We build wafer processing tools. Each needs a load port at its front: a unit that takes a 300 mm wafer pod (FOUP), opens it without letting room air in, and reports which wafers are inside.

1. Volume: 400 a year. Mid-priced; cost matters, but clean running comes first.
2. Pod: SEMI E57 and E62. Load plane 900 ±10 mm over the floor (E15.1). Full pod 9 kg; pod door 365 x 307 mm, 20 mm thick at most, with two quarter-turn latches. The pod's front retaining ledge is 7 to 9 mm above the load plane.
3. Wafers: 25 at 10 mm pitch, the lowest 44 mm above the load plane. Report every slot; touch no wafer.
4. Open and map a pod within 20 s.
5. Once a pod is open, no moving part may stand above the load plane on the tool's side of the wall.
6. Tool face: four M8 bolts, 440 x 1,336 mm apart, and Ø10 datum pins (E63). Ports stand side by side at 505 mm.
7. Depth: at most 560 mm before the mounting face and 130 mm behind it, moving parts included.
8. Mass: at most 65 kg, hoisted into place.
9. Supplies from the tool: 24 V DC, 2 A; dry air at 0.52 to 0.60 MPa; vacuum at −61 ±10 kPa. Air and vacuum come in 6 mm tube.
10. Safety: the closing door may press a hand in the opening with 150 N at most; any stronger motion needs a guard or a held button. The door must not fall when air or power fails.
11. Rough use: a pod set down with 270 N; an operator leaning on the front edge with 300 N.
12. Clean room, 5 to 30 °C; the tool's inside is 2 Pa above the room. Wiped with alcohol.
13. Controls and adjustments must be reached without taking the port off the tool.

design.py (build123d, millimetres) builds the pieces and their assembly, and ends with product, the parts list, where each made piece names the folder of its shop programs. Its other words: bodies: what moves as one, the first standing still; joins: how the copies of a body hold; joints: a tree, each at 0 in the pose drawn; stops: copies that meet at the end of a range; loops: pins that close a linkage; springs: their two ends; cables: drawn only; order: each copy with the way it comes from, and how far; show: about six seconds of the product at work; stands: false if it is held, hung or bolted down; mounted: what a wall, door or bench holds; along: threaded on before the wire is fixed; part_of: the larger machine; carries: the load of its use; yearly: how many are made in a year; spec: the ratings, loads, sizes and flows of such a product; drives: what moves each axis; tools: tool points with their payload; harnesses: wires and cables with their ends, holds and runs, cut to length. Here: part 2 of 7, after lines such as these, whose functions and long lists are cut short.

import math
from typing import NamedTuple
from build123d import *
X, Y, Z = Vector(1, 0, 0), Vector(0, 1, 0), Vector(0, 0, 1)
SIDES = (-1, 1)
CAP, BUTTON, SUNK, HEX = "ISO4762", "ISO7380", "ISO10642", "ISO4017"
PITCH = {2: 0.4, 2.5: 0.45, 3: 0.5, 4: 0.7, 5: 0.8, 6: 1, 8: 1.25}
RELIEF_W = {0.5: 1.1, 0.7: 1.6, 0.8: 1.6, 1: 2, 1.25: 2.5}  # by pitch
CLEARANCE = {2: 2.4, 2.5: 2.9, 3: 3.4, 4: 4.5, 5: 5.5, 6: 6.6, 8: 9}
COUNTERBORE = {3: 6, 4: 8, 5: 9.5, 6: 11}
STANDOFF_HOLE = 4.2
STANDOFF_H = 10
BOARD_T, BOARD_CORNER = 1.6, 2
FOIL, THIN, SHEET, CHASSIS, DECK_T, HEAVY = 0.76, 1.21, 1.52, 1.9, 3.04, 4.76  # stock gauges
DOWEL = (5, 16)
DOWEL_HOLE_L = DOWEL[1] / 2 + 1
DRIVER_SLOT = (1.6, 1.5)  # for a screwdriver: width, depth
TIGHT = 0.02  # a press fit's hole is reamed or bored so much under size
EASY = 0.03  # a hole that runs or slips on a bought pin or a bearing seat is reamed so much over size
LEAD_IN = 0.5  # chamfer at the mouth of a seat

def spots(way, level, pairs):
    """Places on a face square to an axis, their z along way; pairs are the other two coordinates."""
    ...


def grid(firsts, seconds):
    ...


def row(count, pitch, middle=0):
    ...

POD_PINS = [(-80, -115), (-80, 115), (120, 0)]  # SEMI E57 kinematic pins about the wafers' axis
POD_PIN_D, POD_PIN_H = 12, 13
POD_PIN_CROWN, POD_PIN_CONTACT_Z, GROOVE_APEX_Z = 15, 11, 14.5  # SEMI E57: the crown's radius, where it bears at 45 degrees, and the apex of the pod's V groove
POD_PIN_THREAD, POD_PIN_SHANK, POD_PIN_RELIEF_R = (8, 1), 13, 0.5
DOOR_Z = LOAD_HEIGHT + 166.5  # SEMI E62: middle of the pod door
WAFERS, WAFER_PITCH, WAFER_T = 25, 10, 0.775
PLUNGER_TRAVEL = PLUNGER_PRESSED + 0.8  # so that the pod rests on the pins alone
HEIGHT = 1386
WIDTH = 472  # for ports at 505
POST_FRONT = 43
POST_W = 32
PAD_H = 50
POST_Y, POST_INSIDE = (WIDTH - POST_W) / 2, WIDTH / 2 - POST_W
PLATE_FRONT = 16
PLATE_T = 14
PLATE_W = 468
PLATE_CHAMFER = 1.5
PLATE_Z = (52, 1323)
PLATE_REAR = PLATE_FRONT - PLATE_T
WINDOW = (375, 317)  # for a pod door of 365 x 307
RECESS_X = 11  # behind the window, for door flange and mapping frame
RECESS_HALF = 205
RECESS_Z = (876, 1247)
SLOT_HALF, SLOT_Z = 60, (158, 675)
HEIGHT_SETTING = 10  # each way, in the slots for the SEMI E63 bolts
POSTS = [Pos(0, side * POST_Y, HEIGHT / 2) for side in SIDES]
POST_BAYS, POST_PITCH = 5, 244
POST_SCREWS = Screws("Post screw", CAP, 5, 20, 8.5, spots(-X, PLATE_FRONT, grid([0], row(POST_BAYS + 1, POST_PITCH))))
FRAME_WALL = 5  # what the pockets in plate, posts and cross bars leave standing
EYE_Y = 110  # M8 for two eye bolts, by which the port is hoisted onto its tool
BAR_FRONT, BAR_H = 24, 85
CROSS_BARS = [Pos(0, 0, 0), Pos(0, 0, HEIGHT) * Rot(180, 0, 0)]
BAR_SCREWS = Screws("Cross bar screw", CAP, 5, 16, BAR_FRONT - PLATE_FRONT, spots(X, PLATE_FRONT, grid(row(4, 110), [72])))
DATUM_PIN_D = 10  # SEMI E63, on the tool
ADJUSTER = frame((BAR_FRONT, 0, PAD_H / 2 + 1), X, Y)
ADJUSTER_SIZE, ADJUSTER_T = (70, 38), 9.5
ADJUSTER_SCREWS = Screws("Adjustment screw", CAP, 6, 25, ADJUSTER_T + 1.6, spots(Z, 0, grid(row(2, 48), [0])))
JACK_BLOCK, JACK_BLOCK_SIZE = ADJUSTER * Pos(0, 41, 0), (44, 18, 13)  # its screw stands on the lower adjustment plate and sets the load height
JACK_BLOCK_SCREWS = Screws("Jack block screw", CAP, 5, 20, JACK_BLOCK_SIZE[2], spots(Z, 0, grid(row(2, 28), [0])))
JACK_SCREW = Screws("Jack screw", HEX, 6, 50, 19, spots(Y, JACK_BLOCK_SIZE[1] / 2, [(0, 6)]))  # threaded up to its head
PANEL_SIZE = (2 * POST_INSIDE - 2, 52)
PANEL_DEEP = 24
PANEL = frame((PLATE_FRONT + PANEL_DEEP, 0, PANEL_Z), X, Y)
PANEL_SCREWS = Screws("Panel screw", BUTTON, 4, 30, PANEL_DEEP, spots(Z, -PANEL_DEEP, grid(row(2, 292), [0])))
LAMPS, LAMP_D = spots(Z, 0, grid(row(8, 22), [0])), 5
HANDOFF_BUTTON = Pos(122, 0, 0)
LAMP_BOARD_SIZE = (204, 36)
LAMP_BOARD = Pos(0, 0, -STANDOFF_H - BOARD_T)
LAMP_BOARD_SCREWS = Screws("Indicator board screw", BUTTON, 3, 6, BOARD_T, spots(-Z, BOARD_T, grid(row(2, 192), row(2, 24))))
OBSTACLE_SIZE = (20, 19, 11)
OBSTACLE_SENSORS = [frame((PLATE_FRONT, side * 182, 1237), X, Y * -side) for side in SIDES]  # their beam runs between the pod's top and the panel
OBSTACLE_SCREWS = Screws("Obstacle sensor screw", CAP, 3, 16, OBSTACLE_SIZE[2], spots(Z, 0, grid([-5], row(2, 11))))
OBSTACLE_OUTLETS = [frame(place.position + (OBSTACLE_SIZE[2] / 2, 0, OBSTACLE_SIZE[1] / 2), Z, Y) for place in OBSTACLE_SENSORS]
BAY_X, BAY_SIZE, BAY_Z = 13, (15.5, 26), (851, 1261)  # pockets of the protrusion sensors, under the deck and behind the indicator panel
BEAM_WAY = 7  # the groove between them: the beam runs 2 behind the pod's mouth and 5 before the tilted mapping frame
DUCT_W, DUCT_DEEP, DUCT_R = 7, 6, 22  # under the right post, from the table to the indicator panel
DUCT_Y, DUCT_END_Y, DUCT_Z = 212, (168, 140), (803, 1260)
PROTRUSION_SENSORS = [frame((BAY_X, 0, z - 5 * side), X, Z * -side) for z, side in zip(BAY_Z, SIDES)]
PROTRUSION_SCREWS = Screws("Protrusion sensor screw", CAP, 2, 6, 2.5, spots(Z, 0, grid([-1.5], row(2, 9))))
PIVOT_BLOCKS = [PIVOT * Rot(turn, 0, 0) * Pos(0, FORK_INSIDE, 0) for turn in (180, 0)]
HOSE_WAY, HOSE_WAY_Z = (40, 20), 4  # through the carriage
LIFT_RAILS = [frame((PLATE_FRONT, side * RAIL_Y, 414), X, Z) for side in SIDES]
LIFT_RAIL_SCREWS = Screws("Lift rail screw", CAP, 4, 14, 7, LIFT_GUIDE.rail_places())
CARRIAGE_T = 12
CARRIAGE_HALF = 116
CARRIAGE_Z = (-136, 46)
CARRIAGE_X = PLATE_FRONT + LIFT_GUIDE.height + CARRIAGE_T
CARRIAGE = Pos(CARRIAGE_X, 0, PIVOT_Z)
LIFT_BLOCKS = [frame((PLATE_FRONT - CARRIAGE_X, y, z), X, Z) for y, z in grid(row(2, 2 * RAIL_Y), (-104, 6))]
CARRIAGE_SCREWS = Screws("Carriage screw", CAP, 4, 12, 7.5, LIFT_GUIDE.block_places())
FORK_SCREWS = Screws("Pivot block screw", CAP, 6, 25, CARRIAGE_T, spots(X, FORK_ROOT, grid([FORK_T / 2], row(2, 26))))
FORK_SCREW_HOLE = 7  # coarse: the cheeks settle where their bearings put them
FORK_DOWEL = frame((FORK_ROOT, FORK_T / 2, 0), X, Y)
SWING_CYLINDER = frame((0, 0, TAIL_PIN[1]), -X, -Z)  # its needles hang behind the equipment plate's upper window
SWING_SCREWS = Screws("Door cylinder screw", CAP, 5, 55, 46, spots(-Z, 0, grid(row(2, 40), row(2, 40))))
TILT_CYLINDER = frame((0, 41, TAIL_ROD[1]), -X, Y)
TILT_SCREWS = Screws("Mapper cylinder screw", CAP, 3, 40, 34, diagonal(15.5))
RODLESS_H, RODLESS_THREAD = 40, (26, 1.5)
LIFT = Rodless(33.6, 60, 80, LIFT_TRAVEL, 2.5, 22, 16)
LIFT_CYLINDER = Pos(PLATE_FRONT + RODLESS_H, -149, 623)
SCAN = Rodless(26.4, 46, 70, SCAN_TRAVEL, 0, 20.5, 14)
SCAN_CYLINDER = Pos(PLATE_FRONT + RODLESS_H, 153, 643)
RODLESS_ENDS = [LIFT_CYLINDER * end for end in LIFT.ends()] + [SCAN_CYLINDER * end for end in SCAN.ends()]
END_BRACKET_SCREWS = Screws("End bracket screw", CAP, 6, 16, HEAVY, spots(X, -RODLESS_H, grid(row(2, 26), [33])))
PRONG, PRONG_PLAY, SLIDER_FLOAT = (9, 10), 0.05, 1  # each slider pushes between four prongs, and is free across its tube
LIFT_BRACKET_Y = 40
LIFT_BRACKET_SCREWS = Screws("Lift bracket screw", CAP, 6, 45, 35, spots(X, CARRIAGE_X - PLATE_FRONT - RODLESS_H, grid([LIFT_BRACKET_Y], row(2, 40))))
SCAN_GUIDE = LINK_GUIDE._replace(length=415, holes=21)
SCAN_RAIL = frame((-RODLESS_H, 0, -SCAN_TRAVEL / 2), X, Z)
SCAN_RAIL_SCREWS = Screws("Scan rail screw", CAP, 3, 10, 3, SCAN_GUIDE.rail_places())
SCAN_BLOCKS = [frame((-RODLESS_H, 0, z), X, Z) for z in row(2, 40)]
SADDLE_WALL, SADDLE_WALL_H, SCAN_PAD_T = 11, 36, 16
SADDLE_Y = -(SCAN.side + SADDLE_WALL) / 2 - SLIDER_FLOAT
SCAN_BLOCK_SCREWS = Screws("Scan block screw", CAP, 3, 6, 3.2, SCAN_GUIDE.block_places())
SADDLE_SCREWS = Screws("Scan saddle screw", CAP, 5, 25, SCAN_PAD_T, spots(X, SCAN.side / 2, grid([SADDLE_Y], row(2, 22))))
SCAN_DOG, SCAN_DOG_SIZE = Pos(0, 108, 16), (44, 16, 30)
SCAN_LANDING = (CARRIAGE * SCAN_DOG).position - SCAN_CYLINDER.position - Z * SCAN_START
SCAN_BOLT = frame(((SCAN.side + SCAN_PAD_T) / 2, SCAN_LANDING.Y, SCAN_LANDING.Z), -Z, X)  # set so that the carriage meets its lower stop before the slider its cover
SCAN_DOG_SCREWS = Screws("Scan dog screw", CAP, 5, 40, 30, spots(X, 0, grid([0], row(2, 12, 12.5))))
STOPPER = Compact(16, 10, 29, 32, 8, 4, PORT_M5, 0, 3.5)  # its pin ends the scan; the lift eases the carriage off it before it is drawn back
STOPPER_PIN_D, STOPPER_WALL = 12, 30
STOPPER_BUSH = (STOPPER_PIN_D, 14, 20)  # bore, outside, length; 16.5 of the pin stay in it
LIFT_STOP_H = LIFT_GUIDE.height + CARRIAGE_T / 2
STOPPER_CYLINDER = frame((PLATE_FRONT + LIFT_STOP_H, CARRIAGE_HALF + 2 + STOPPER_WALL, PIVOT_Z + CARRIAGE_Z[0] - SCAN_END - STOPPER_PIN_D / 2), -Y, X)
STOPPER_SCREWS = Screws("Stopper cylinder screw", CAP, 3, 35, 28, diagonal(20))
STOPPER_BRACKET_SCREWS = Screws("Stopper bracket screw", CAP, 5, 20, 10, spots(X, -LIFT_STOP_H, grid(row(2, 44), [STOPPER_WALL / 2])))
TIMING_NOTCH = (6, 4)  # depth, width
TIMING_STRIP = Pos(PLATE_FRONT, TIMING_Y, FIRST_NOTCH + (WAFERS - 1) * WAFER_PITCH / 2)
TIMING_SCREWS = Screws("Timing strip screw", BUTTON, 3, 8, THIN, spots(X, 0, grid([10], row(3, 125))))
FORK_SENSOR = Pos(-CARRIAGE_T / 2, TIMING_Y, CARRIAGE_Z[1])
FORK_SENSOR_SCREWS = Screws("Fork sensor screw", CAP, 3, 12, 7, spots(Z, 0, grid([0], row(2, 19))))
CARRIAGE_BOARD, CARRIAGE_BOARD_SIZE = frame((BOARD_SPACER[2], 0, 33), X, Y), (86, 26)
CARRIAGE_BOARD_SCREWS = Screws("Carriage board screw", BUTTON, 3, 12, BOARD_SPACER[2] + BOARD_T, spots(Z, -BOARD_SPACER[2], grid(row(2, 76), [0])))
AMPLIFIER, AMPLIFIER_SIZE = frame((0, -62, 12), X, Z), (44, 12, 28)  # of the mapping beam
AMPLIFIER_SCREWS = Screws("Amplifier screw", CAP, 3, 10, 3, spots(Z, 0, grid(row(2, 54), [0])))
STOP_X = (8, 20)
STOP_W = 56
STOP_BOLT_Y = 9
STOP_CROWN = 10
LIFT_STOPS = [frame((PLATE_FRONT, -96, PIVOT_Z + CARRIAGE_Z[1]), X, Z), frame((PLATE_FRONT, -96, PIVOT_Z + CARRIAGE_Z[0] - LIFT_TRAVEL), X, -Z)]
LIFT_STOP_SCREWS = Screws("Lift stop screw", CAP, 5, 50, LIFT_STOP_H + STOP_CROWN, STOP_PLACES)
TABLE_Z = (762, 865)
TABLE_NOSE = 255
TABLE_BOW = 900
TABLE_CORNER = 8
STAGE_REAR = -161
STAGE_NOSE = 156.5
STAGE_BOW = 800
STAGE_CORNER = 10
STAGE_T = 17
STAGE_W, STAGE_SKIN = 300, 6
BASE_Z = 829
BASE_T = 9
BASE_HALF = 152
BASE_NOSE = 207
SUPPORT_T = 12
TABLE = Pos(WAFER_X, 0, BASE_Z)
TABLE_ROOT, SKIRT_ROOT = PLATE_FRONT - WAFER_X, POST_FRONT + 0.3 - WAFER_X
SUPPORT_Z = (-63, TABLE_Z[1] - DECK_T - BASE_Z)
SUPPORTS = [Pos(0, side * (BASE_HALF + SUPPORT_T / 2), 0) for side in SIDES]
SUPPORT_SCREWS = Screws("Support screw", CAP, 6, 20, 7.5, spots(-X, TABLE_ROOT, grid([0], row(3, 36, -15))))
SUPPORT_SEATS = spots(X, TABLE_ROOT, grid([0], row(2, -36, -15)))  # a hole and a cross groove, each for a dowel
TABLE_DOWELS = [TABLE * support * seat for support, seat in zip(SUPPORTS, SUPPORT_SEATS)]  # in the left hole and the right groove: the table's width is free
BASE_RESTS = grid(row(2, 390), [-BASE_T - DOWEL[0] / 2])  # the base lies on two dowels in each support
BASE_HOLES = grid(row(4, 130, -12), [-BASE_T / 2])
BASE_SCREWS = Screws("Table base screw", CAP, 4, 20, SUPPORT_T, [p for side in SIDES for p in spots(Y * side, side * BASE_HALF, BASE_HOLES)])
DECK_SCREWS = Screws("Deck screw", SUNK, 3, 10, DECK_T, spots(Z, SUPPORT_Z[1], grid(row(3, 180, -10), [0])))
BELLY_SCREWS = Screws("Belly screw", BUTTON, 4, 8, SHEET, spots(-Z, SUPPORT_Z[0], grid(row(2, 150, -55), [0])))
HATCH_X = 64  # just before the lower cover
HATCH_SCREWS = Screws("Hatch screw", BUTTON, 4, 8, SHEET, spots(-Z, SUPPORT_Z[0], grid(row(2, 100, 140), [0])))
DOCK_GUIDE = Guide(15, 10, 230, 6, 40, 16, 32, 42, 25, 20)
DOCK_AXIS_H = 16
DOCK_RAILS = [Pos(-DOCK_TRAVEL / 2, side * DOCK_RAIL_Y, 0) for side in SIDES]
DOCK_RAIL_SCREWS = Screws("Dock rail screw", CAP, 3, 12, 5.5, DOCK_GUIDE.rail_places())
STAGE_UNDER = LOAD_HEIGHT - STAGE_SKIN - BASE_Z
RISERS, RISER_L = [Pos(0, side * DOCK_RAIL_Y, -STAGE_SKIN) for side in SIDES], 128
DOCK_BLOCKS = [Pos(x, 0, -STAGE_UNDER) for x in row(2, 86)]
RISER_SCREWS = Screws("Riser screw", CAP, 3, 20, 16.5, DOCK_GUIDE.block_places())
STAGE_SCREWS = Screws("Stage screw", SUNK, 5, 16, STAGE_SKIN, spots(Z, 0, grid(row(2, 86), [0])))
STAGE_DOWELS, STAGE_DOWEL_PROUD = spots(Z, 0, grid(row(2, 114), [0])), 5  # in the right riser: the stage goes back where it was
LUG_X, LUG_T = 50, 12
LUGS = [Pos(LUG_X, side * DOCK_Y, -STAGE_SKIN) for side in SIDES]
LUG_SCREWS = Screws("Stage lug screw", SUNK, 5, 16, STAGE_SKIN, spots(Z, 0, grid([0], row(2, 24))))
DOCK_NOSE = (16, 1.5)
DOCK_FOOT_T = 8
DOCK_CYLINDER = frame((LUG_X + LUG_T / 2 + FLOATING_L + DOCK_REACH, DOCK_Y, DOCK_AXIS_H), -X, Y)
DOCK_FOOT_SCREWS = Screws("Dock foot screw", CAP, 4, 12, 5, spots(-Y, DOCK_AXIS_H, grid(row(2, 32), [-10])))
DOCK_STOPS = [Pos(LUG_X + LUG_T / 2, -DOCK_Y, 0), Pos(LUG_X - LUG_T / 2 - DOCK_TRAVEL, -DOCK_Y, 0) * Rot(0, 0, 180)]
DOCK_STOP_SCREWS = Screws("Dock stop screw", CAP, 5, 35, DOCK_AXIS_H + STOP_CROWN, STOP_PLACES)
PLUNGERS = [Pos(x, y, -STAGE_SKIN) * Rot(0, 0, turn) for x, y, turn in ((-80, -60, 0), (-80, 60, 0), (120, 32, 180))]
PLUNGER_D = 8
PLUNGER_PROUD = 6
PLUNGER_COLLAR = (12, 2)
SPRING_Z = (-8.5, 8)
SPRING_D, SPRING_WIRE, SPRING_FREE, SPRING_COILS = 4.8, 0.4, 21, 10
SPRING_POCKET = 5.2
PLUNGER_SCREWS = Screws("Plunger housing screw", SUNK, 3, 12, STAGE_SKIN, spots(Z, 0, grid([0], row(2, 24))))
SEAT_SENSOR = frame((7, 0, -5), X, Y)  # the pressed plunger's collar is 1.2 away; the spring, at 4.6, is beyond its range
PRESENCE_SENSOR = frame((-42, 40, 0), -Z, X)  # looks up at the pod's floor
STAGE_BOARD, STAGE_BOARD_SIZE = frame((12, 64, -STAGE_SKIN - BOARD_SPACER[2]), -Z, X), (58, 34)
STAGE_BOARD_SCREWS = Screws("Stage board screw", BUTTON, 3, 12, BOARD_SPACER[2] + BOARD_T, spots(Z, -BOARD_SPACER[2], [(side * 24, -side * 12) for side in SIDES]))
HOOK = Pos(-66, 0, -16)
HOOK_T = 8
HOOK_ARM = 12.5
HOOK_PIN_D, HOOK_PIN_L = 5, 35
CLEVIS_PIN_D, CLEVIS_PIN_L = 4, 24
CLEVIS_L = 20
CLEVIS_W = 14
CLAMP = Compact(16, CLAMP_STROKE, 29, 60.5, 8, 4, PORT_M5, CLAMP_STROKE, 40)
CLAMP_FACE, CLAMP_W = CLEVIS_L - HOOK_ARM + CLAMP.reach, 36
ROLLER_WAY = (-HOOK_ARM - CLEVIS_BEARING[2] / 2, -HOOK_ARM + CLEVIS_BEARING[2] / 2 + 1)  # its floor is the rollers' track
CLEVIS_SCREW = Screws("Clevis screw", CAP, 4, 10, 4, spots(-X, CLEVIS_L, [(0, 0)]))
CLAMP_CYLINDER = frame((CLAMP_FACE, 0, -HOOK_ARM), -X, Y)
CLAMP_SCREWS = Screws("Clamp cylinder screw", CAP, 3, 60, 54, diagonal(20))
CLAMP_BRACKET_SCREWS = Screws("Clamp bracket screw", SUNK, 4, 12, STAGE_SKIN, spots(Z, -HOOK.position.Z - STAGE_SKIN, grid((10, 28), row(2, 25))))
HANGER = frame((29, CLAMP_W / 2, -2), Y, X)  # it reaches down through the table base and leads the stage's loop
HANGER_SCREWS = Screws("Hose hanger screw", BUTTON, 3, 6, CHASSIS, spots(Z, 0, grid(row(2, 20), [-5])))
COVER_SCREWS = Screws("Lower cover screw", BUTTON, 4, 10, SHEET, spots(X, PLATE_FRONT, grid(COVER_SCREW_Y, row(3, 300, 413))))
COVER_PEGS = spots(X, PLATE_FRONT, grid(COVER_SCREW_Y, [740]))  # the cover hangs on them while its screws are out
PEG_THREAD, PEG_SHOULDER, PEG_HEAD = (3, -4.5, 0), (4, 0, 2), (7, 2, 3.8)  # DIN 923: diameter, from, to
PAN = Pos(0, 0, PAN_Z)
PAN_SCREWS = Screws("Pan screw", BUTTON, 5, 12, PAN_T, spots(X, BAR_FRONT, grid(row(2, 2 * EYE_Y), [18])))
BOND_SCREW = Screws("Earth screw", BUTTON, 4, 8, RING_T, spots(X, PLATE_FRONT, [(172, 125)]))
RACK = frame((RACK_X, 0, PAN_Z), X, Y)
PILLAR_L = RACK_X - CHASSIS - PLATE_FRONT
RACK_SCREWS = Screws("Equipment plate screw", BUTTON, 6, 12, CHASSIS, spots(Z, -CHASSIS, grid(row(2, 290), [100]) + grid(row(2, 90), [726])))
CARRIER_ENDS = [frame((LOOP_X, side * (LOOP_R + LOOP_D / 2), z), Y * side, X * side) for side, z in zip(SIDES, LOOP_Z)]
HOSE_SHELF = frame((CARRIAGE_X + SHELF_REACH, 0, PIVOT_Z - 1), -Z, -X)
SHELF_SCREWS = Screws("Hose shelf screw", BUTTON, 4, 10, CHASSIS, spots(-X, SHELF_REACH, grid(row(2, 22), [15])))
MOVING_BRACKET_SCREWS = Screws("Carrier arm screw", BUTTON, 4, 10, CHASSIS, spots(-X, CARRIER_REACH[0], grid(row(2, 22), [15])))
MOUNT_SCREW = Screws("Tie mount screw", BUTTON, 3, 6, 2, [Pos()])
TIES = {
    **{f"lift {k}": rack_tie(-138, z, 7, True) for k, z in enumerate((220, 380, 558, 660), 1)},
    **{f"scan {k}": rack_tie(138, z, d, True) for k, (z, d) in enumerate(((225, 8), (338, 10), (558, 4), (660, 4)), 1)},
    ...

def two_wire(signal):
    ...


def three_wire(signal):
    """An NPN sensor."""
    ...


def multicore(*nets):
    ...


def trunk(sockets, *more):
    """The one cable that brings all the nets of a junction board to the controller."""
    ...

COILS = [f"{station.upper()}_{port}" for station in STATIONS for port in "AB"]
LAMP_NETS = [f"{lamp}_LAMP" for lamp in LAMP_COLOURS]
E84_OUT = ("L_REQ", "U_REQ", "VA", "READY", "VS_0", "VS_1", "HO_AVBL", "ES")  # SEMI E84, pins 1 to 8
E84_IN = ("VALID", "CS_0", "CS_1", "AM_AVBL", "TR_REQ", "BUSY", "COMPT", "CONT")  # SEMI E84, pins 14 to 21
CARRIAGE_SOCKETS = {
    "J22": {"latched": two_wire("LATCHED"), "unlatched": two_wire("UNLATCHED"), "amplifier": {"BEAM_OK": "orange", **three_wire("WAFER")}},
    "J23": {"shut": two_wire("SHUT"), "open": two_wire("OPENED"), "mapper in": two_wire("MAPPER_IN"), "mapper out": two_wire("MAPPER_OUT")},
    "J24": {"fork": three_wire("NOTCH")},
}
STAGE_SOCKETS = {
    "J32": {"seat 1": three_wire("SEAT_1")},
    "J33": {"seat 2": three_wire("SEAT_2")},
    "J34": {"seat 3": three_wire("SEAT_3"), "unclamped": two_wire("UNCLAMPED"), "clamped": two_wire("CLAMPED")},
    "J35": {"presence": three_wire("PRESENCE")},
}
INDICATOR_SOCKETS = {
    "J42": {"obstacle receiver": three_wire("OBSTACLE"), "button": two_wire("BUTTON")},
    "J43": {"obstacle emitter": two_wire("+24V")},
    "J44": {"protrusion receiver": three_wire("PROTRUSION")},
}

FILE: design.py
CONTROLLER_SOCKETS = {
    "J1": {"supply": {"24V_IN": "red", "GND": "blue"}, "interlock": {"+24V": "orange", "24V_VALVES": "orange"}},
    "J2": {"host": multicore("TXD", "RXD", "GND")},
    "J3": {"handoff": multicore(*E84_OUT, *E84_IN, "+24V", "GND", "E84_COM")},
    "J4": {"manifold": multicore(*COILS, "24V_VALVES")},
    "J5": {"vacuum valve": {"+24V": "red", "SUCK": "black"}, "air switch": three_wire("AIR_OK"), "vacuum switch": three_wire("DOOR_HELD")},
    "J6": {"lift up": three_wire("LIFT_UP"), "lift down": three_wire("LIFT_DOWN")},
    "J7": {"J21": trunk(CARRIAGE_SOCKETS)},
    "J8": {"J31": trunk(STAGE_SOCKETS), "undocked": three_wire("UNDOCKED"), "docked": three_wire("DOCKED"), "protrusion emitter": two_wire("+24V")},
    "J9": {"J41": trunk(INDICATOR_SOCKETS, *LAMP_NETS)},
    "J10": {"stopper out": two_wire("STOPPER_OUT"), "stopper back": two_wire("STOPPER_BACK")},
}
BOARDS = {"Controller board": CONTROLLER_SOCKETS, "Indicator board": INDICATOR_SOCKETS, "Carriage board": CARRIAGE_SOCKETS, "Stage board": STAGE_SOCKETS}
SOCKETS = {ref: units for sockets in BOARDS.values() for ref, units in sockets.items()}


# ================================================================ features
def rect(u, v, radius=0, mode=Mode.ADD):
    """In a sketch: the rectangle between the two values of u and of v."""
    with Locations((sum(u) / 2, sum(v) / 2)):
        if radius:
            RectangleRounded(abs(u[1] - u[0]), abs(v[1] - v[0]), radius, mode=mode)
        else:
            Rectangle(abs(u[1] - u[0]), abs(v[1] - v[0]), mode=mode)


def span(size, middle=0):
    return (middle - size / 2, middle + size / 2)


def block(x, y, z, mode=Mode.ADD):
    with Locations((sum(x) / 2, sum(y) / 2, sum(z) / 2)):
        Box(abs(x[1] - x[0]), abs(y[1] - y[0]), abs(z[1] - z[0]), mode=mode)


def rod(d, z0, z1, places=(Pos(),), mode=Mode.ADD):
    """A round boss from z0 to z1 on the axis of each place."""
    with Locations(*[p * Pos(0, 0, (z0 + z1) / 2) for p in places]):
        Cylinder(d / 2, abs(z1 - z0), mode=mode)


def drill(d, z0, z1, places=(Pos(),)):
    rod(d, z0, z1, places, Mode.SUBTRACT)


def hexagon(flats, z0, z1, mode=Mode.ADD):
    with BuildSketch(Plane.XY.offset(z0)) as section:
        RegularPolygon(flats / 2, 6, major_radius=False)
    extrude(section.sketch, z1 - z0, mode=mode)


def turned(*profile):
    """The solid of revolution about z whose half section runs through (radius, z)."""
    with BuildSketch(Plane.XZ) as section:
        Polygon(*profile, align=None)
    revolve(section.sketch, Axis.Z)


def relief(size):
    """Diameter and width of the groove in which an outside thread runs out."""
    d, pitch = size if isinstance(size, tuple) else (size, PITCH[size])
    return round(d - 1.5 * pitch, 1), RELIEF_W[pitch]


def stud(size, length, shoulder=0):
    """Half section of a threaded stud under a shoulder, from the axis at its tip: chamfer, thread and relief."""
    r, (neck, width), tip = (size[0] if isinstance(size, tuple) else size) / 2, relief(size), shoulder - length
    return [(0, tip), (neck / 2, tip), (r, tip + r - neck / 2), (r, shoulder - width), (neck / 2, shoulder - width), (neck / 2, shoulder)]


def lead_in(d, places, size=LEAD_IN):
    """Chamfers the mouths of holes; z of each place points out of its hole."""
    with Locations(*places):
        Cone(d / 2, d / 2 + size, size, align=(Align.CENTER, Align.CENTER, Align.MAX), mode=Mode.SUBTRACT)


def clear(screws, through=0):
    """Clearance holes; countersunk for such heads, counterbored where the piece (through) is thicker than the grip."""
    d = CLEARANCE[screws.d]
    drill(d, 0, screws.grip, screws.places)
    if through:
        drill(COUNTERBORE[screws.d], screws.grip, through, screws.places)
    if screws.norm == SUNK:
        lead_in(d, [p * Pos(0, 0, screws.grip) for p in screws.places], (2.24 * screws.d - d) / 2)


def thread_depth(screws):
    return math.ceil(2 * (screws.length - screws.grip + 1.5 * PITCH[screws.d])) / 2


def blind_thread(d, depth, places):
    drill(d, 0, -depth, places)
    drill(d - PITCH[d], -depth, -depth - 3 * PITCH[d], places)


def tap(screws, through=0):
    """Tapped holes under the parting face: blind, or through a piece of that thickness."""
    if through:
        drill(screws.d, 0, -through, screws.places)
    else:
        blind_thread(screws.d, thread_depth(screws), screws.places)


def bent(points, t, radii=None):
    """Section of a sheet t thick that lies left of the line through points; inside radii are t unless given."""
    corners = [Vector(p) for p in points]
    lefts = [(b - a).cross(c - b).Z > 0 for a, b, c in zip(corners, corners[1:], corners[2:])]
    with BuildSketch() as section:
        with BuildLine():
            FilletPolyline(*points, radius=[r + t * left for r, left in zip(radii or [t] * len(lefts), lefts)])
            offset(amount=t, side=Side.LEFT)
        make_face()
    return section.sketch


def tray(size, deep, t):
    """A sheet on z = 0 with four flanges folded to z = deep."""
    for plane, across, along in ((Plane.XZ, *size), (Plane.YZ, *size[::-1])):
        line = [(-across / 2, deep), (-across / 2, 0), (across / 2, 0), (across / 2, deep)]
        extrude(plane * bent(line if deep > 0 else line[::-1], t), along / 2 - 2 * t, both=True)


def bowed(rear, nose, width, bow, corner, inset=0):
    """Plan of the stage: straight sides and a bowed nose with rounded corners, moved in by inset."""
    with BuildSketch() as plan:
        rect((rear, nose), span(width - 2 * inset))
        with Locations(Pos(nose - bow, 0) * Rot(0, 0, 180)):
            Circle(bow - inset, mode=Mode.INTERSECT)
        fillet([v for v in plan.vertices() if v.X > rear + 1 and abs(v.Y) > 1], corner - inset)
    return plan.sketch


def ties_on(*names):
    return [tie.place for name in names for tie in TIES.values() if tie.on == name]


def tie_bridges(places, t=CHASSIS):
    """Two slots in a sheet; the cable tie goes round the bridge between them."""
    for place in places:
        with BuildSketch(Plane(place)) as slots:
            with Locations(*grid([0], row(2, 9))):
                SlotOverall(7, 3)
        extrude(slots.sketch, -t, dir=Plane(place).z_dir, mode=Mode.SUBTRACT)


def seen_from(origin, *places):
    """Places of the product, in the frame of the piece at origin."""
    return [origin.inverse() * p for p in places]


# ================================================================ frame
def make_mounting_plate():
    """Measured from the mounting face and the foot of the posts."""
    groove_w, groove_steps = 14, ((753, 6), (820, RECESS_X))  # foot and floor of each step
    outer_y, (low, high) = DUCT_Y + DUCT_W / 2, (z + side * DUCT_W / 2 for z, side in zip(DUCT_Z, SIDES))
    duct = bent([(DUCT_END_Y[0], low), (outer_y, low), (outer_y, high), (DUCT_END_Y[1], high)], DUCT_W, [DUCT_R - DUCT_W / 2] * 2)
    with BuildPart() as plate:
        block((PLATE_REAR, PLATE_FRONT), span(PLATE_W), PLATE_Z)
        chamfer(plate.faces().sort_by(Axis.X)[-1].edges(), PLATE_CHAMFER)
        with BuildSketch(Plane.YZ.offset(PLATE_REAR)):
            rect(span(PLATE_W), PLATE_Z, 2)
        extrude(amount=PLATE_T, mode=Mode.INTERSECT)
        with BuildSketch(Plane.YZ.offset(PLATE_REAR)):
            rect(span(WINDOW[0]), span(WINDOW[1], DOOR_Z), 10)
            rect(span(2 * SLOT_HALF), SLOT_Z, 6.5)
        extrude(amount=PLATE_T, mode=Mode.SUBTRACT)
        for foot, floor in groove_steps:  # recess, and grooves in which the tilted mapping frame goes down
            with BuildSketch(Plane.YZ.offset(PLATE_REAR)):
                rect(span(2 * RECESS_HALF), RECESS_Z, 6.5)
                for side in SIDES:
                    rect((side * (RECESS_HALF - groove_w), side * RECESS_HALF), (foot, DOOR_Z), 6.5)
            extrude(amount=floor - PLATE_REAR, mode=Mode.SUBTRACT)
        with BuildSketch(Plane.YZ.offset(PLATE_FRONT)):  # for the protrusion sensors and their beam
            rect(span(BEAM_WAY), BAY_Z)
            with Locations(*grid([0], BAY_Z)):
                RectangleRounded(*BAY_SIZE, 3.5)
        extrude(amount=BAY_X - PLATE_FRONT, mode=Mode.SUBTRACT)
        with BuildSketch(Plane.YZ.offset(PLATE_FRONT)):  # cable duct
            add(duct)
            with Locations(*zip(DUCT_END_Y, DUCT_Z)):
                Circle(DUCT_W / 2)
        extrude(amount=-DUCT_DEEP, mode=Mode.SUBTRACT)
        with BuildSketch(Plane.YZ.offset(PLATE_FRONT)):  # pockets behind the lift cylinder and the table
            with Locations(*grid([-137], row(3, 166, 437))):
                RectangleRounded(86, 154, 10)
            with Locations(*grid(row(3, 100), [791])):
                RectangleRounded(88, 82, 10)
        extrude(amount=FRAME_WALL - PLATE_T, mode=Mode.SUBTRACT)
        clear(POST_SCREWS.at(*POSTS), PLATE_T)
        clear(SUPPORT_SCREWS.at(*SUPPORTS).at(TABLE), PLATE_T)
        drill(DOWEL[0] - TIGHT, 0, -PLATE_T, TABLE_DOWELS)
        for screws in (BAR_SCREWS.at(*CROSS_BARS), PANEL_SCREWS.at(PANEL), LIFT_RAIL_SCREWS.at(*LIFT_RAILS), TIMING_SCREWS.at(TIMING_STRIP),
                       SCAN_RAIL_SCREWS.at(SCAN_CYLINDER * SCAN_RAIL), PROTRUSION_SCREWS.at(*PROTRUSION_SENSORS), COVER_SCREWS, BOND_SCREW):
            tap(screws)  # blind, so that the face in the tool's clean air can be wiped
        blind_thread(PEG_THREAD[0], 6, COVER_PEGS)
        for screws in (OBSTACLE_SCREWS.at(*OBSTACLE_SENSORS), END_BRACKET_SCREWS.at(*RODLESS_ENDS),
                       LIFT_STOP_SCREWS.at(*LIFT_STOPS), STOPPER_BRACKET_SCREWS.at(STOPPER_CYLINDER), RACK_SCREWS.at(RACK * Pos(0, 0, -PILLAR_L))):
            tap(screws, PLATE_T)
    return plate.part


def make_post():
    bolt_z, head_room, foot_chamfer, boss = row(2, HEIGHT - PAD_H), 12, 1.5, 20
    with BuildPart() as post:
        with BuildSketch(Plane.XZ):
            rect((0, POST_FRONT), span(HEIGHT))
            rect((0, PLATE_FRONT), span(HEIGHT - 2 * PAD_H), mode=Mode.SUBTRACT)
        extrude(amount=POST_W / 2, both=True)
        with BuildSketch(Plane.YZ):  # broken corners of the lower pad
            with Locations(*grid(span(POST_W), span(PAD_H, bolt_z[0]))):
                RegularPolygon(foot_chamfer, 4)
        extrude(amount=PLATE_FRONT, mode=Mode.SUBTRACT)
        for width, depth in ((CLEARANCE[8], POST_FRONT), (17, head_room)):
            with BuildSketch(Plane.YZ.offset(POST_FRONT)):
                with Locations(*grid([0], bolt_z)):
                    SlotCenterToCenter(2 * HEIGHT_SETTING, width, rotation=90)
            extrude(amount=-depth, mode=Mode.SUBTRACT)
        with BuildSketch(Plane.YZ.offset(PLATE_FRONT)):  # pockets between the screws; the plate closes them into a box
            with Locations(*grid([0], row(POST_BAYS, POST_PITCH))):
                RectangleRounded(POST_W - 2 * FRAME_WALL, POST_PITCH - boss, 8.5)
        extrude(amount=POST_FRONT - FRAME_WALL - PLATE_FRONT, mode=Mode.SUBTRACT)
        tap(POST_SCREWS)
    return post.part


def make_cross_bar():
    middle, rib = 38, 20
    with BuildPart() as bar:
        with BuildSketch(Plane.XZ):
            rect((0, BAR_FRONT), (0, PAD_H))
            rect((PLATE_FRONT, BAR_FRONT), (0, BAR_H))
        extrude(amount=POST_INSIDE - 0.1, both=True)
        with BuildSketch(Plane(ADJUSTER)):  # room for the tool's datum pin
            SlotCenterPoint((0, -PAD_H / 2), (0, HEIGHT_SETTING), 18)
        extrude(amount=-BAR_FRONT, mode=Mode.SUBTRACT)
        with BuildSketch(Plane.YZ):  # pockets toward the tool
            for side, (start, stop) in grid(SIDES, ((middle, EYE_Y - rib / 2), (EYE_Y + rib / 2, POST_INSIDE - FRAME_WALL))):
                rect((side * start, side * stop), (FRAME_WALL, PAD_H - FRAME_WALL), 8.5)
        extrude(amount=BAR_FRONT - FRAME_WALL, mode=Mode.SUBTRACT)
        blind_thread(8, 15, spots(-Z, 0, grid([BAR_FRONT / 2], row(2, 2 * EYE_Y))))
        clear(BAR_SCREWS)
        tap(ADJUSTER_SCREWS.at(ADJUSTER))
        tap(JACK_BLOCK_SCREWS.at(JACK_BLOCK), BAR_FRONT - PLATE_FRONT)
        tap(PAN_SCREWS.at(*seen_from(CROSS_BARS[0], PAN)))
    return bar.part


def make_adjustment_plate():
    """The port is lowered until the lower plate's notch sits on the tool's SEMI E63 datum pin; the upper plate is then slid onto its own."""
    seat, mouth, straight, edge = DATUM_PIN_D / 2 + 0.05, 12, -3, -ADJUSTER_SIZE[1] / 2
    flank = [(seat, 0), (seat, straight), (mouth, straight + seat - mouth), (mouth, edge)]
    with BuildPart() as plate:
        with BuildSketch() as outline:
            RectangleRounded(*ADJUSTER_SIZE, 4)
            Circle(seat, mode=Mode.SUBTRACT)
            Polygon(*[(-x, y) for x, y in flank], *flank[::-1], align=None, mode=Mode.SUBTRACT)
            fillet([outline.vertices().sort_by_distance((side * mouth, flank[2][1], 0))[0] for side in SIDES], 5)
            with Locations(*ADJUSTER_SCREWS.places):
                SlotCenterToCenter(2 * HEIGHT_SETTING, CLEARANCE[6], rotation=90, mode=Mode.SUBTRACT)
        extrude(amount=ADJUSTER_T)
    return plate.part


def make_jack_block():
    width, height, deep = JACK_BLOCK_SIZE
    with BuildPart() as jack:
        block(span(width), span(height), (0, deep))
        clear(JACK_BLOCK_SCREWS)
        tap(JACK_SCREW, height)
    return jack.part


def make_indicator_panel():
    with BuildPart() as panel:
        tray(PANEL_SIZE, 0.5 - PANEL_DEEP, SHEET)
        with Locations(*seen_from(PANEL, *OBSTACLE_OUTLETS)):  # notches for the sensors' leads
            Box(8, OBSTACLE_SIZE[2], 4 * SHEET, mode=Mode.SUBTRACT)
        clear(PANEL_SCREWS)
        drill(LAMP_D, 0, -SHEET, LAMPS)
        drill(16.2, 0, -SHEET, [HANDOFF_BUTTON])
        drill(STANDOFF_HOLE, 0, -STANDOFF_H, LAMP_BOARD_SCREWS.at(LAMP_BOARD).places)
    return panel.part


def make_panel_spacer():
    with BuildPart() as spacer:
        rod(9, 0, PANEL_DEEP - SHEET)
        drill(CLEARANCE[4], 0, PANEL_DEEP)
    return spacer.part


def circuit_board(size, screws):
    with BuildPart() as board:
        with BuildSketch():
            RectangleRounded(*size, BOARD_CORNER)
        extrude(amount=BOARD_T)
        drill(3.2, 0, screws.grip, screws.places)
    return board.part


def make_indicator_board():
    return circuit_board(LAMP_BOARD_SIZE, LAMP_BOARD_SCREWS)


# ================================================================ table
def make_table_support():
    window, window_z, (hole, groove) = (110, 28), -32, SUPPORT_SEATS
    with BuildPart() as support:
        with BuildSketch(Plane.XZ):
            rect((TABLE_ROOT, BASE_NOSE), SUPPORT_Z)
            with Locations(*grid(row(3, 130), [window_z])):
                SlotOverall(*window, mode=Mode.SUBTRACT)
            with Locations(*BASE_HOLES):
                Circle(CLEARANCE[BASE_SCREWS.d] / 2, mode=Mode.SUBTRACT)
            with Locations(*BASE_RESTS):
                Circle((DOWEL[0] - TIGHT) / 2, mode=Mode.SUBTRACT)
            with Locations((TABLE_ROOT, groove.position.Z)):
                SlotCenterToCenter(DOWEL[1], DOWEL[0] + EASY, mode=Mode.SUBTRACT)
        extrude(amount=SUPPORT_T / 2, both=True)
        for screws in (SUPPORT_SCREWS, DECK_SCREWS, BELLY_SCREWS, HATCH_SCREWS):
            tap(screws)
        drill(DOWEL[0] + EASY, 0, DOWEL_HOLE_L + 1, [hole])
    return support.part


def make_table_base():
    """Both stops with their switches, and the needles of dock and clamp, are reached from below through its windows."""
    edge, front = 125, (92, 197)
    windows = [((-215, -162), span(2 * edge)), ((-140, 44), (-12, 78)), ((-110, -50), (-82, -22)),
               (front, (-edge, 24)), (front, (80, edge)), ((134, front[1]), span(2 * edge))]
    with BuildPart() as base:
        with BuildSketch():
            rect((TABLE_ROOT + 2, BASE_NOSE), span(2 * BASE_HALF))
            for window in windows:
                rect(*window, 8, mode=Mode.SUBTRACT)
        extrude(amount=-BASE_T)
        for screws in (DOCK_RAIL_SCREWS.at(*DOCK_RAILS), DOCK_STOP_SCREWS.at(*DOCK_STOPS), DOCK_FOOT_SCREWS.at(DOCK_CYLINDER)):
            tap(screws, BASE_T)
        tap(BASE_SCREWS)
        tap(MOUNT_SCREW.at(*seen_from(TABLE, *ties_on("Table base"))), BASE_T)
    return base.part


def table_plan(inset):
    """The table's outline, moved in by inset."""
    straight = 20  # between the rolled nose and each corner's bend
    half, bow, turn = WIDTH / 2 - inset, TABLE_BOW - inset, math.asin((WIDTH / 2 - straight) / TABLE_BOW)
    x, y = TABLE_NOSE - TABLE_BOW + bow * math.cos(turn), bow * math.sin(turn)
    corner_x = x - (half - y) * math.tan(turn)
    with BuildSketch() as plan:
        with BuildLine():
            Polyline((x, y), (corner_x, half), (SKIRT_ROOT, half), (SKIRT_ROOT, -half), (corner_x, -half), (x, -y))
            ThreePointArc((x, -y), (TABLE_NOSE - inset, 0), (x, y))
        make_face()
        fillet(plan.vertices().group_by(Axis.X)[1], TABLE_CORNER - inset)
    return plan.sketch


def make_table_skirt():
    outside, inside = table_plan(0), table_plan(SHEET)
    with BuildPart() as skirt:
        with BuildSketch(Plane.XY.offset(TABLE_Z[0] - BASE_Z)):
            add(outside)
            add(inside, mode=Mode.SUBTRACT)
        extrude(amount=TABLE_Z[1] - TABLE_Z[0])
    return skirt.part


def make_table_deck():
    plan, opening = table_plan(SHEET), ((-156, 68), span(244))
    with BuildPart() as deck:
        with BuildSketch(Plane.XY.offset(SUPPORT_Z[1])):
            add(plan)
            rect((TABLE_ROOT + 0.5, 0), span(2 * POST_INSIDE - 1))
            rect(*opening, 5, mode=Mode.SUBTRACT)  # always under the stage
        extrude(amount=DECK_T)
        clear(DECK_SCREWS.at(*SUPPORTS))
    return deck.part


def make_table_belly():
    plan, cable_way = table_plan(SHEET + 0.5), ((-90, -18), span(280))
    with BuildPart() as belly:
        with BuildSketch(Plane.XY.offset(SUPPORT_Z[0])):
            add(plan)
            rect((TABLE_ROOT, HATCH_X - 0.5), span(WIDTH), mode=Mode.INTERSECT)
            rect((TABLE_ROOT + 0.5, 0), span(2 * POST_INSIDE - 1))
            rect(*cable_way, 15, mode=Mode.SUBTRACT)  # also the way to the docked stop and the clamp's needles
        extrude(amount=-SHEET)
        clear(BELLY_SCREWS.at(*SUPPORTS))
        tie_bridges(seen_from(TABLE, *ties_on("Table belly")))
    return belly.part


def make_table_hatch():
    """Nothing is tied to it: it comes down alone, and the dock is set while it runs."""
    plan = table_plan(SHEET + 0.5)
    with BuildPart() as hatch:
        with BuildSketch(Plane.XY.offset(SUPPORT_Z[0])):
            add(plan)
            rect((HATCH_X, TABLE_NOSE), span(WIDTH), mode=Mode.INTERSECT)
        extrude(amount=-SHEET)
        clear(HATCH_SCREWS.at(*SUPPORTS))
    return hatch.part


def make_dock_foot():
    width, crown, toe = 42, 13, 16
    with BuildPart() as foot:
        with BuildSketch(Plane.YZ):
            rect((-crown, DOCK_AXIS_H), (0, DOCK_FOOT_T))
            rect((DOCK_AXIS_H - DOCK_FOOT_SCREWS.grip, DOCK_AXIS_H), (-toe, 0))
        extrude(amount=width / 2, both=True)
        drill(DOCK_NOSE[0] + 0.5, 0, DOCK_FOOT_T)
        clear(DOCK_FOOT_SCREWS)
    return foot.part


def stop_block(axis_h, screws):
    with BuildPart() as stop:
        with BuildSketch(Plane.YZ.offset(STOP_X[0])):
            rect(span(STOP_W), (0, axis_h + STOP_CROWN))
            with Locations(*grid(row(2, 2 * STOP_BOLT_Y), [axis_h])):  # M8 for the stop bolt, M8 x 1 for the switch
                Circle(4, mode=Mode.SUBTRACT)
        extrude(amount=STOP_X[1] - STOP_X[0])
        clear(screws)
    return stop.part


def make_dock_stop_block():
    return stop_block(DOCK_AXIS_H, DOCK_STOP_SCREWS)


# ================================================================ stage
def make_stage():
    rim, hook_slot = 4, (-11, 37)
    outside = bowed(STAGE_REAR, STAGE_NOSE, STAGE_W, STAGE_BOW, STAGE_CORNER)
    inside = bowed(STAGE_REAR + rim, STAGE_NOSE, STAGE_W, STAGE_BOW, STAGE_CORNER + rim, rim)
    with BuildPart() as stage:
        extrude(outside, -STAGE_T)
        with BuildSketch(Plane.XY.offset(-STAGE_T)) as pocket:
            add(inside)
            fillet(pocket.vertices().group_by(Axis.X)[0], STAGE_CORNER)
        extrude(amount=STAGE_T - STAGE_SKIN, mode=Mode.SUBTRACT)
        with BuildSketch():
            rect([HOOK.position.X + x for x in hook_slot], span(HOOK_T + 3), 3.5)
        extrude(amount=-STAGE_SKIN, mode=Mode.SUBTRACT)
        drill(POD_PIN_THREAD[0], 0, -STAGE_SKIN, spots(Z, 0, POD_PINS))
        drill(PLUNGER_D, 0, STAGE_SKIN, PLUNGERS)
        drill(4, 0, STAGE_SKIN, [PRESENCE_SENSOR])  # M4
        drill(DOWEL[0] + EASY, 0, STAGE_SKIN, [RISERS[1] * p for p in STAGE_DOWELS])
        tap(STAGE_BOARD_SCREWS.at(STAGE_BOARD), STAGE_SKIN)
        for screws in (STAGE_SCREWS.at(*RISERS), LUG_SCREWS.at(*LUGS), PLUNGER_SCREWS.at(*PLUNGERS), CLAMP_BRACKET_SCREWS.at(HOOK)):
            clear(screws)
    return stage.part


def make_stage_board():
    return circuit_board(STAGE_BOARD_SIZE, STAGE_BOARD_SCREWS)


def make_stage_riser():
    height, arch = STAGE_UNDER - DOCK_GUIDE.height, (40, 20)
    with BuildPart() as riser:
        with BuildSketch(Plane.XZ):
            rect(span(RISER_L), (-height, 0))
            rect(span(arch[0]), (-height, arch[1] - height), mode=Mode.SUBTRACT)
        extrude(amount=DOCK_GUIDE.block_w / 2 + 1, both=True)
        clear(RISER_SCREWS.at(*DOCK_BLOCKS), height)
        tap(STAGE_SCREWS)
        drill(DOWEL[0] - TIGHT, 0, STAGE_DOWEL_PROUD - DOWEL[1] - 2, STAGE_DOWELS)
    return riser.part


def make_stage_lug():
    width, axis_z = 40, DOCK_AXIS_H - STAGE_UNDER
    with BuildPart() as lug:
        with BuildSketch(Plane.YZ):
            rect(span(width), (axis_z - 9, 0))
            with Locations((0, axis_z)):  # M6 for the piston rod
                Circle(3, mode=Mode.SUBTRACT)
        extrude(amount=LUG_T / 2, both=True)
        tap(LUG_SCREWS)
    return lug.part


def make_kinematic_pin():
    """SEMI E57. Its shoulder on the stage gives its height, and a nut locks it."""
    back, blend = POD_PIN_CROWN * math.cos(math.radians(45)), 2
    with BuildPart() as pin:
        with BuildSketch(Plane.XZ) as head:
            rect((0, POD_PIN_D / 2), (0, POD_PIN_H))
            with Locations((GROOVE_APEX_Z - POD_PIN_CONTACT_Z - back, POD_PIN_CONTACT_Z - back)):
                Circle(POD_PIN_CROWN, mode=Mode.INTERSECT)
            fillet([v for v in head.vertices() if v.X > 0.1 and v.Y > 0.1], blend)
        revolve(axis=Axis.Z)
        turned(*stud(POD_PIN_THREAD, POD_PIN_SHANK), (0, 0))
        neck = [e for e in pin.edges().filter_by(GeomType.CIRCLE).sort_by(Axis.Z) if abs(2 * e.radius - relief(POD_PIN_THREAD)[0]) < 0.01]
        fillet(neck[1:], POD_PIN_RELIEF_R)
        block(span(POD_PIN_D), span(DRIVER_SLOT[0]), (-POD_PIN_SHANK, DRIVER_SLOT[1] - POD_PIN_SHANK), Mode.SUBTRACT)
    return pin.part


def make_plunger():
    stem, collar, top, seat = PLUNGER_D / 2 - 0.05, PLUNGER_COLLAR[0] / 2 - 0.2, STAGE_SKIN + PLUNGER_PROUD, SPRING_POCKET / 2
    with BuildPart() as plunger:
        turned((seat, -PLUNGER_COLLAR[1]), (collar, -PLUNGER_COLLAR[1]), (collar, 0), (stem, 0), (stem, top), (0, top), (0, SPRING_Z[1]), (seat, SPRING_Z[1]))
        fillet(plunger.edges().filter_by(GeomType.CIRCLE).sort_by(Axis.Z)[-1], 2)
    return plunger.part


def make_plunger_spring():
    with BuildPart() as spring:
        rod(SPRING_D, 0, SPRING_Z[1] - SPRING_Z[0])
        drill(SPRING_D - 2 * SPRING_WIRE, 0, SPRING_Z[1] - SPRING_Z[0])
    return spring.part

def make_plunger_housing():
    length, width, height = (-9, 13), 32, 10
    with BuildPart() as housing:
        with BuildSketch():
            rect(length, span(width), 2)
        extrude(amount=-height)
        drill(PLUNGER_COLLAR[0], 0, -PLUNGER_COLLAR[1] - PLUNGER_TRAVEL)
        drill(SPRING_POCKET, 0, SPRING_Z[0])
        blind_thread(4, 9, spots(X, length[1], [(0, SEAT_SENSOR.position.Z)]))
        drill(CLEARANCE[3], 0, length[0], spots(X, 0, [(0, SEAT_SENSOR.position.Z)]))  # lets the sensor's light out
        tap(PLUNGER_SCREWS, height)
    return housing.part


def make_clamp_hook():
    """Drawn open. It swings up and over the pod's front retaining feature, and its toe presses a ledge 7 to 9 high down with 160 N."""
    hub, shank, lean, length, nose, tail, tail_w = 13, 8, 3, 30.5, 15, 25, 10
    throat, toe = 24.5, 12.5
    with BuildPart() as hook:
        with BuildSketch(Plane.XZ) as outline:
            Polygon((0, -shank / 2), (length, -shank / 2 - lean), (length, nose), (throat + 1.5, nose), (throat, toe), (throat + 1, shank / 2 - lean), (0, shank / 2), align=None)
            fillet([v for v in outline.vertices() if v.X > hub and v.Y < nose - 1], 2)
            Circle(hub / 2)
            with Locations(Rot(0, 0, 225)):
                rect((0, tail), span(tail_w), 1)
                rect((HOOK_ARM - 2.6, 2 * tail), span(CLEVIS_PIN_D + 0.1), 2, mode=Mode.SUBTRACT)
            fillet([v for v in outline.vertices() if abs(math.hypot(v.X, v.Y) - hub / 2) < 0.01], 2)
            Circle((HOOK_PIN_D + EASY) / 2, mode=Mode.SUBTRACT)
        extrude(amount=HOOK_T / 2, both=True)
    return hook.part


def make_clamp_bracket():
    """The hook's slot pushes the clevis down as hard as the cylinder pulls: its rollers bear that on two tracks, and the piston rod only pulls."""
    top, heel, wall, track_tip, track_t = -HOOK.position.Z - STAGE_SKIN, -8, 8, -16, 6
    track, track_end, way = ROLLER_WAY[0], CLAMP.stroke - HOOK_ARM + 1, ROLLER_WAY[1] - ROLLER_WAY[0]
    with BuildPart() as bracket:
        with BuildSketch(Plane.XZ):
            rect((heel, CLAMP_FACE), (track, top))
            rect((track_tip, CLAMP_FACE), (track - track_t, track))
            rect((CLAMP_FACE - wall, CLAMP_FACE), (-HOOK_ARM - CLAMP.side / 2, top))
            SlotCenterPoint((track_tip, track + way / 2), (track_end, track + way / 2), way, mode=Mode.SUBTRACT)
            Circle((HOOK_PIN_D - TIGHT) / 2, mode=Mode.SUBTRACT)
        extrude(amount=CLAMP_W / 2, both=True)
        for level, width in ((top, HOOK_T + 0.2), (track + way, CLEVIS_W + 2)):  # for the hook; for the clevis
            with BuildSketch(Plane.XY.offset(level)):
                rect((2 * track_tip, CLAMP_FACE - wall - 0.5), span(width), 3.5)
            extrude(amount=track - track_t - level, mode=Mode.SUBTRACT)
        drill(CLAMP.rod + 1, 0, wall + 1, [CLAMP_CYLINDER])
        tap(CLAMP_SCREWS.at(CLAMP_CYLINDER))
        tap(CLAMP_BRACKET_SCREWS)
        tap(HANGER_SCREWS.at(HANGER))
    return bracket.part


def make_clamp_clevis():
    height = 9
    with BuildPart() as clevis:
        with BuildSketch(Plane.XZ):
            rect((0, CLEVIS_L), span(height))
            Circle(height / 2)
            Circle((CLEVIS_PIN_D - TIGHT) / 2, mode=Mode.SUBTRACT)
        extrude(amount=CLEVIS_W / 2, both=True)
        block((-height, CLEVIS_L - CLEVIS_SCREW.grip), span(HOOK_T + 0.4), span(height), Mode.SUBTRACT)
        clear(CLEVIS_SCREW)
    return clevis.part


# ================================================================ lift
def make_carriage():
    with BuildPart() as carriage:
        with BuildSketch(Plane.YZ):
            rect(span(2 * CARRIAGE_HALF), CARRIAGE_Z)
            rect(span(HOSE_WAY[0]), span(HOSE_WAY[1], HOSE_WAY_Z), 7, mode=Mode.SUBTRACT)
        extrude(amount=-CARRIAGE_T)
        drill(27, 0, CARRIAGE_T, [SWING_CYLINDER])
        drill(10, 0, CARRIAGE_T, [TILT_CYLINDER])
        clear(CARRIAGE_SCREWS.at(*LIFT_BLOCKS), CARRIAGE_T)
        drill(FORK_SCREW_HOLE, 0, CARRIAGE_T, FORK_SCREWS.at(*seen_from(CARRIAGE, *PIVOT_BLOCKS)).places)
        drill(DOWEL[0] - TIGHT, 0, CARRIAGE_T, seen_from(CARRIAGE, *[cheek * FORK_DOWEL for cheek in PIVOT_BLOCKS]))
        for screws in (SWING_SCREWS.at(SWING_CYLINDER), TILT_SCREWS.at(TILT_CYLINDER), SCAN_DOG_SCREWS.at(SCAN_DOG),
                       LIFT_BRACKET_SCREWS.at(*seen_from(CARRIAGE, LIFT_CYLINDER)), MOVING_BRACKET_SCREWS.at(*seen_from(CARRIAGE, CARRIER_ENDS[0])),
                       SHELF_SCREWS.at(*seen_from(CARRIAGE, HOSE_SHELF))):
            tap(screws, CARRIAGE_T)
        tap(FORK_SENSOR_SCREWS.at(FORK_SENSOR))
        tap(CARRIAGE_BOARD_SCREWS.at(CARRIAGE_BOARD))
        tap(AMPLIFIER_SCREWS.at(AMPLIFIER))
        tap(MOUNT_SCREW.at(*seen_from(CARRIAGE, *ties_on("Carriage"))))
    return carriage.part


def make_carriage_board():
    return circuit_board(CARRIAGE_BOARD_SIZE, CARRIAGE_BOARD_SCREWS)


def make_end_bracket():
    width, foot, radius = 46, 45, 6
    with BuildPart() as bracket:
        extrude(Plane.XZ * bent([(-RODLESS_H, foot), (-RODLESS_H, 0), (width / 2, 0)], HEAVY, [radius]), width / 2, both=True)
        fillet(bracket.edges().filter_by(Axis.Z).group_by(Axis.X)[-1], 8)
        drill(RODLESS_THREAD[0] + 0.5, 0, HEAVY)
        clear(END_BRACKET_SCREWS)
    return bracket.part


def slider_fork(cylinder, web, tip, side):
    """A web between two values of x, out to y = side, and four prongs that reach past the cylinder's axis beside its end covers."""
    inner, end = cylinder.tube / 2 + 3 + SLIDER_FLOAT, cylinder.slider / 2
    block(web, (side, -math.copysign(inner + PRONG[0], side)), span(2 * (end + PRONG[1])))
    for hand, way in grid(SIDES, SIDES):
        block((web[0], tip), (hand * inner, hand * (inner + PRONG[0])), (way * (end + PRONG_PLAY), way * (end + PRONG[1])))


def make_lift_bracket():
    leg, web, seat = (14, 54), 9, CARRIAGE_X - PLATE_FRONT - RODLESS_H
    front = LIFT.side / 2 + SLIDER_FLOAT + web
    with BuildPart() as bracket:
        slider_fork(LIFT, (front - web, front), seat, LIFT_BRACKET_Y + leg[0] / 2)
        block((seat, front), span(leg[0], LIFT_BRACKET_Y), span(leg[1]))
        clear(LIFT_BRACKET_SCREWS, front - seat)
    return bracket.part


def make_scan_pad():
    """The carriage's dog lands on the stop bolt in its tongue where the scan begins."""
    tongue, leg = [SCAN_LANDING.Z - depth for depth in STOP_X], span(SADDLE_WALL, SADDLE_Y)
    with BuildPart() as pad:
        with BuildSketch(Plane.YZ.offset(SCAN.side / 2)) as outline:
            rect(leg, (tongue[1], SADDLE_WALL_H / 2))
            rect((SCAN_LANDING.Y - SCAN_PAD_T / 2, leg[1]), tongue)
            fillet(outline.vertices().sort_by_distance((leg[0], tongue[0], 0))[0], 5)
        extrude(amount=SCAN_PAD_T)
        drill(8, 0, STOP_X[1], [SCAN_BOLT])  # M8
        clear(SADDLE_SCREWS)
    return pad.part


def make_scan_saddle():
    """Carries the scan pad on its own guide, so that the slider bears nothing but thrust."""
    foot, tip, wall = SCAN_GUIDE.height - RODLESS_H, 8, span(SADDLE_WALL, SADDLE_Y)
    with BuildPart() as saddle:
        slider_fork(SCAN, (foot, -SCAN.side / 2 - SLIDER_FLOAT), tip, wall[0])
        block((foot, SCAN.side / 2), wall, span(SADDLE_WALL_H))
        clear(SCAN_BLOCK_SCREWS.at(*SCAN_BLOCKS), SCAN.side)
        tap(SADDLE_SCREWS)
    return saddle.part


def make_scan_dog():
    reach, width, height = SCAN_DOG_SIZE
    with BuildPart() as dog:
        block((0, reach), span(width), (0, height))
        clear(SCAN_DOG_SCREWS, reach)
    return dog.part


def make_stopper_bracket():
    half, foot_w, mouth = STOPPER.side / 2, 56, spots(Z, STOPPER_WALL, [(0, 0)])
    with BuildPart() as bracket:
        with BuildSketch():
            rect((-LIFT_STOP_H, half), span(2 * half))
            rect((-LIFT_STOP_H, STOPPER_BRACKET_SCREWS.grip - LIFT_STOP_H), span(foot_w))
            Circle(STOPPER_PIN_D / 2 + 0.25, mode=Mode.SUBTRACT)
        extrude(amount=STOPPER_WALL)
        drill(STOPPER_BUSH[1] - TIGHT, 0, -STOPPER_BUSH[2], mouth)  # the bush takes the pin's side load off the piston rod
        lead_in(STOPPER_BUSH[1] - TIGHT, mouth)
        clear(STOPPER_BRACKET_SCREWS)
        tap(STOPPER_SCREWS)
    return bracket.part


def stud_length(cylinder):
    return 1.5 * cylinder.thread


def make_stopper_pin():
    r, tip = STOPPER_PIN_D / 2 - 0.03, STOPPER_WALL - STOPPER.reach
    with BuildPart() as pin:
        turned(*stud(STOPPER.thread, stud_length(STOPPER)), (r, 0), (r, tip - 0.5), (r - 0.5, tip), (0, tip))
        block(span(STOPPER_PIN_D), span(DRIVER_SLOT[0]), (tip - DRIVER_SLOT[1], tip), Mode.SUBTRACT)
    return pin.part


def make_lift_stop_block():
    return stop_block(LIFT_STOP_H, LIFT_STOP_SCREWS)


def make_timing_strip():
    """One notch for each shelf of the pod."""
    length, leg, foot = 280, 20, 16
    with BuildPart() as strip:
        extrude(bent([(0, foot), (0, -THIN / 2), (leg, -THIN / 2)], THIN), length / 2, both=True)
        with Locations(*[(leg, 0, z) for z in row(WAFERS, WAFER_PITCH)]):
            Box(2 * TIMING_NOTCH[0], 2 * THIN, TIMING_NOTCH[1], mode=Mode.SUBTRACT)
        clear(TIMING_SCREWS)
    return strip.part
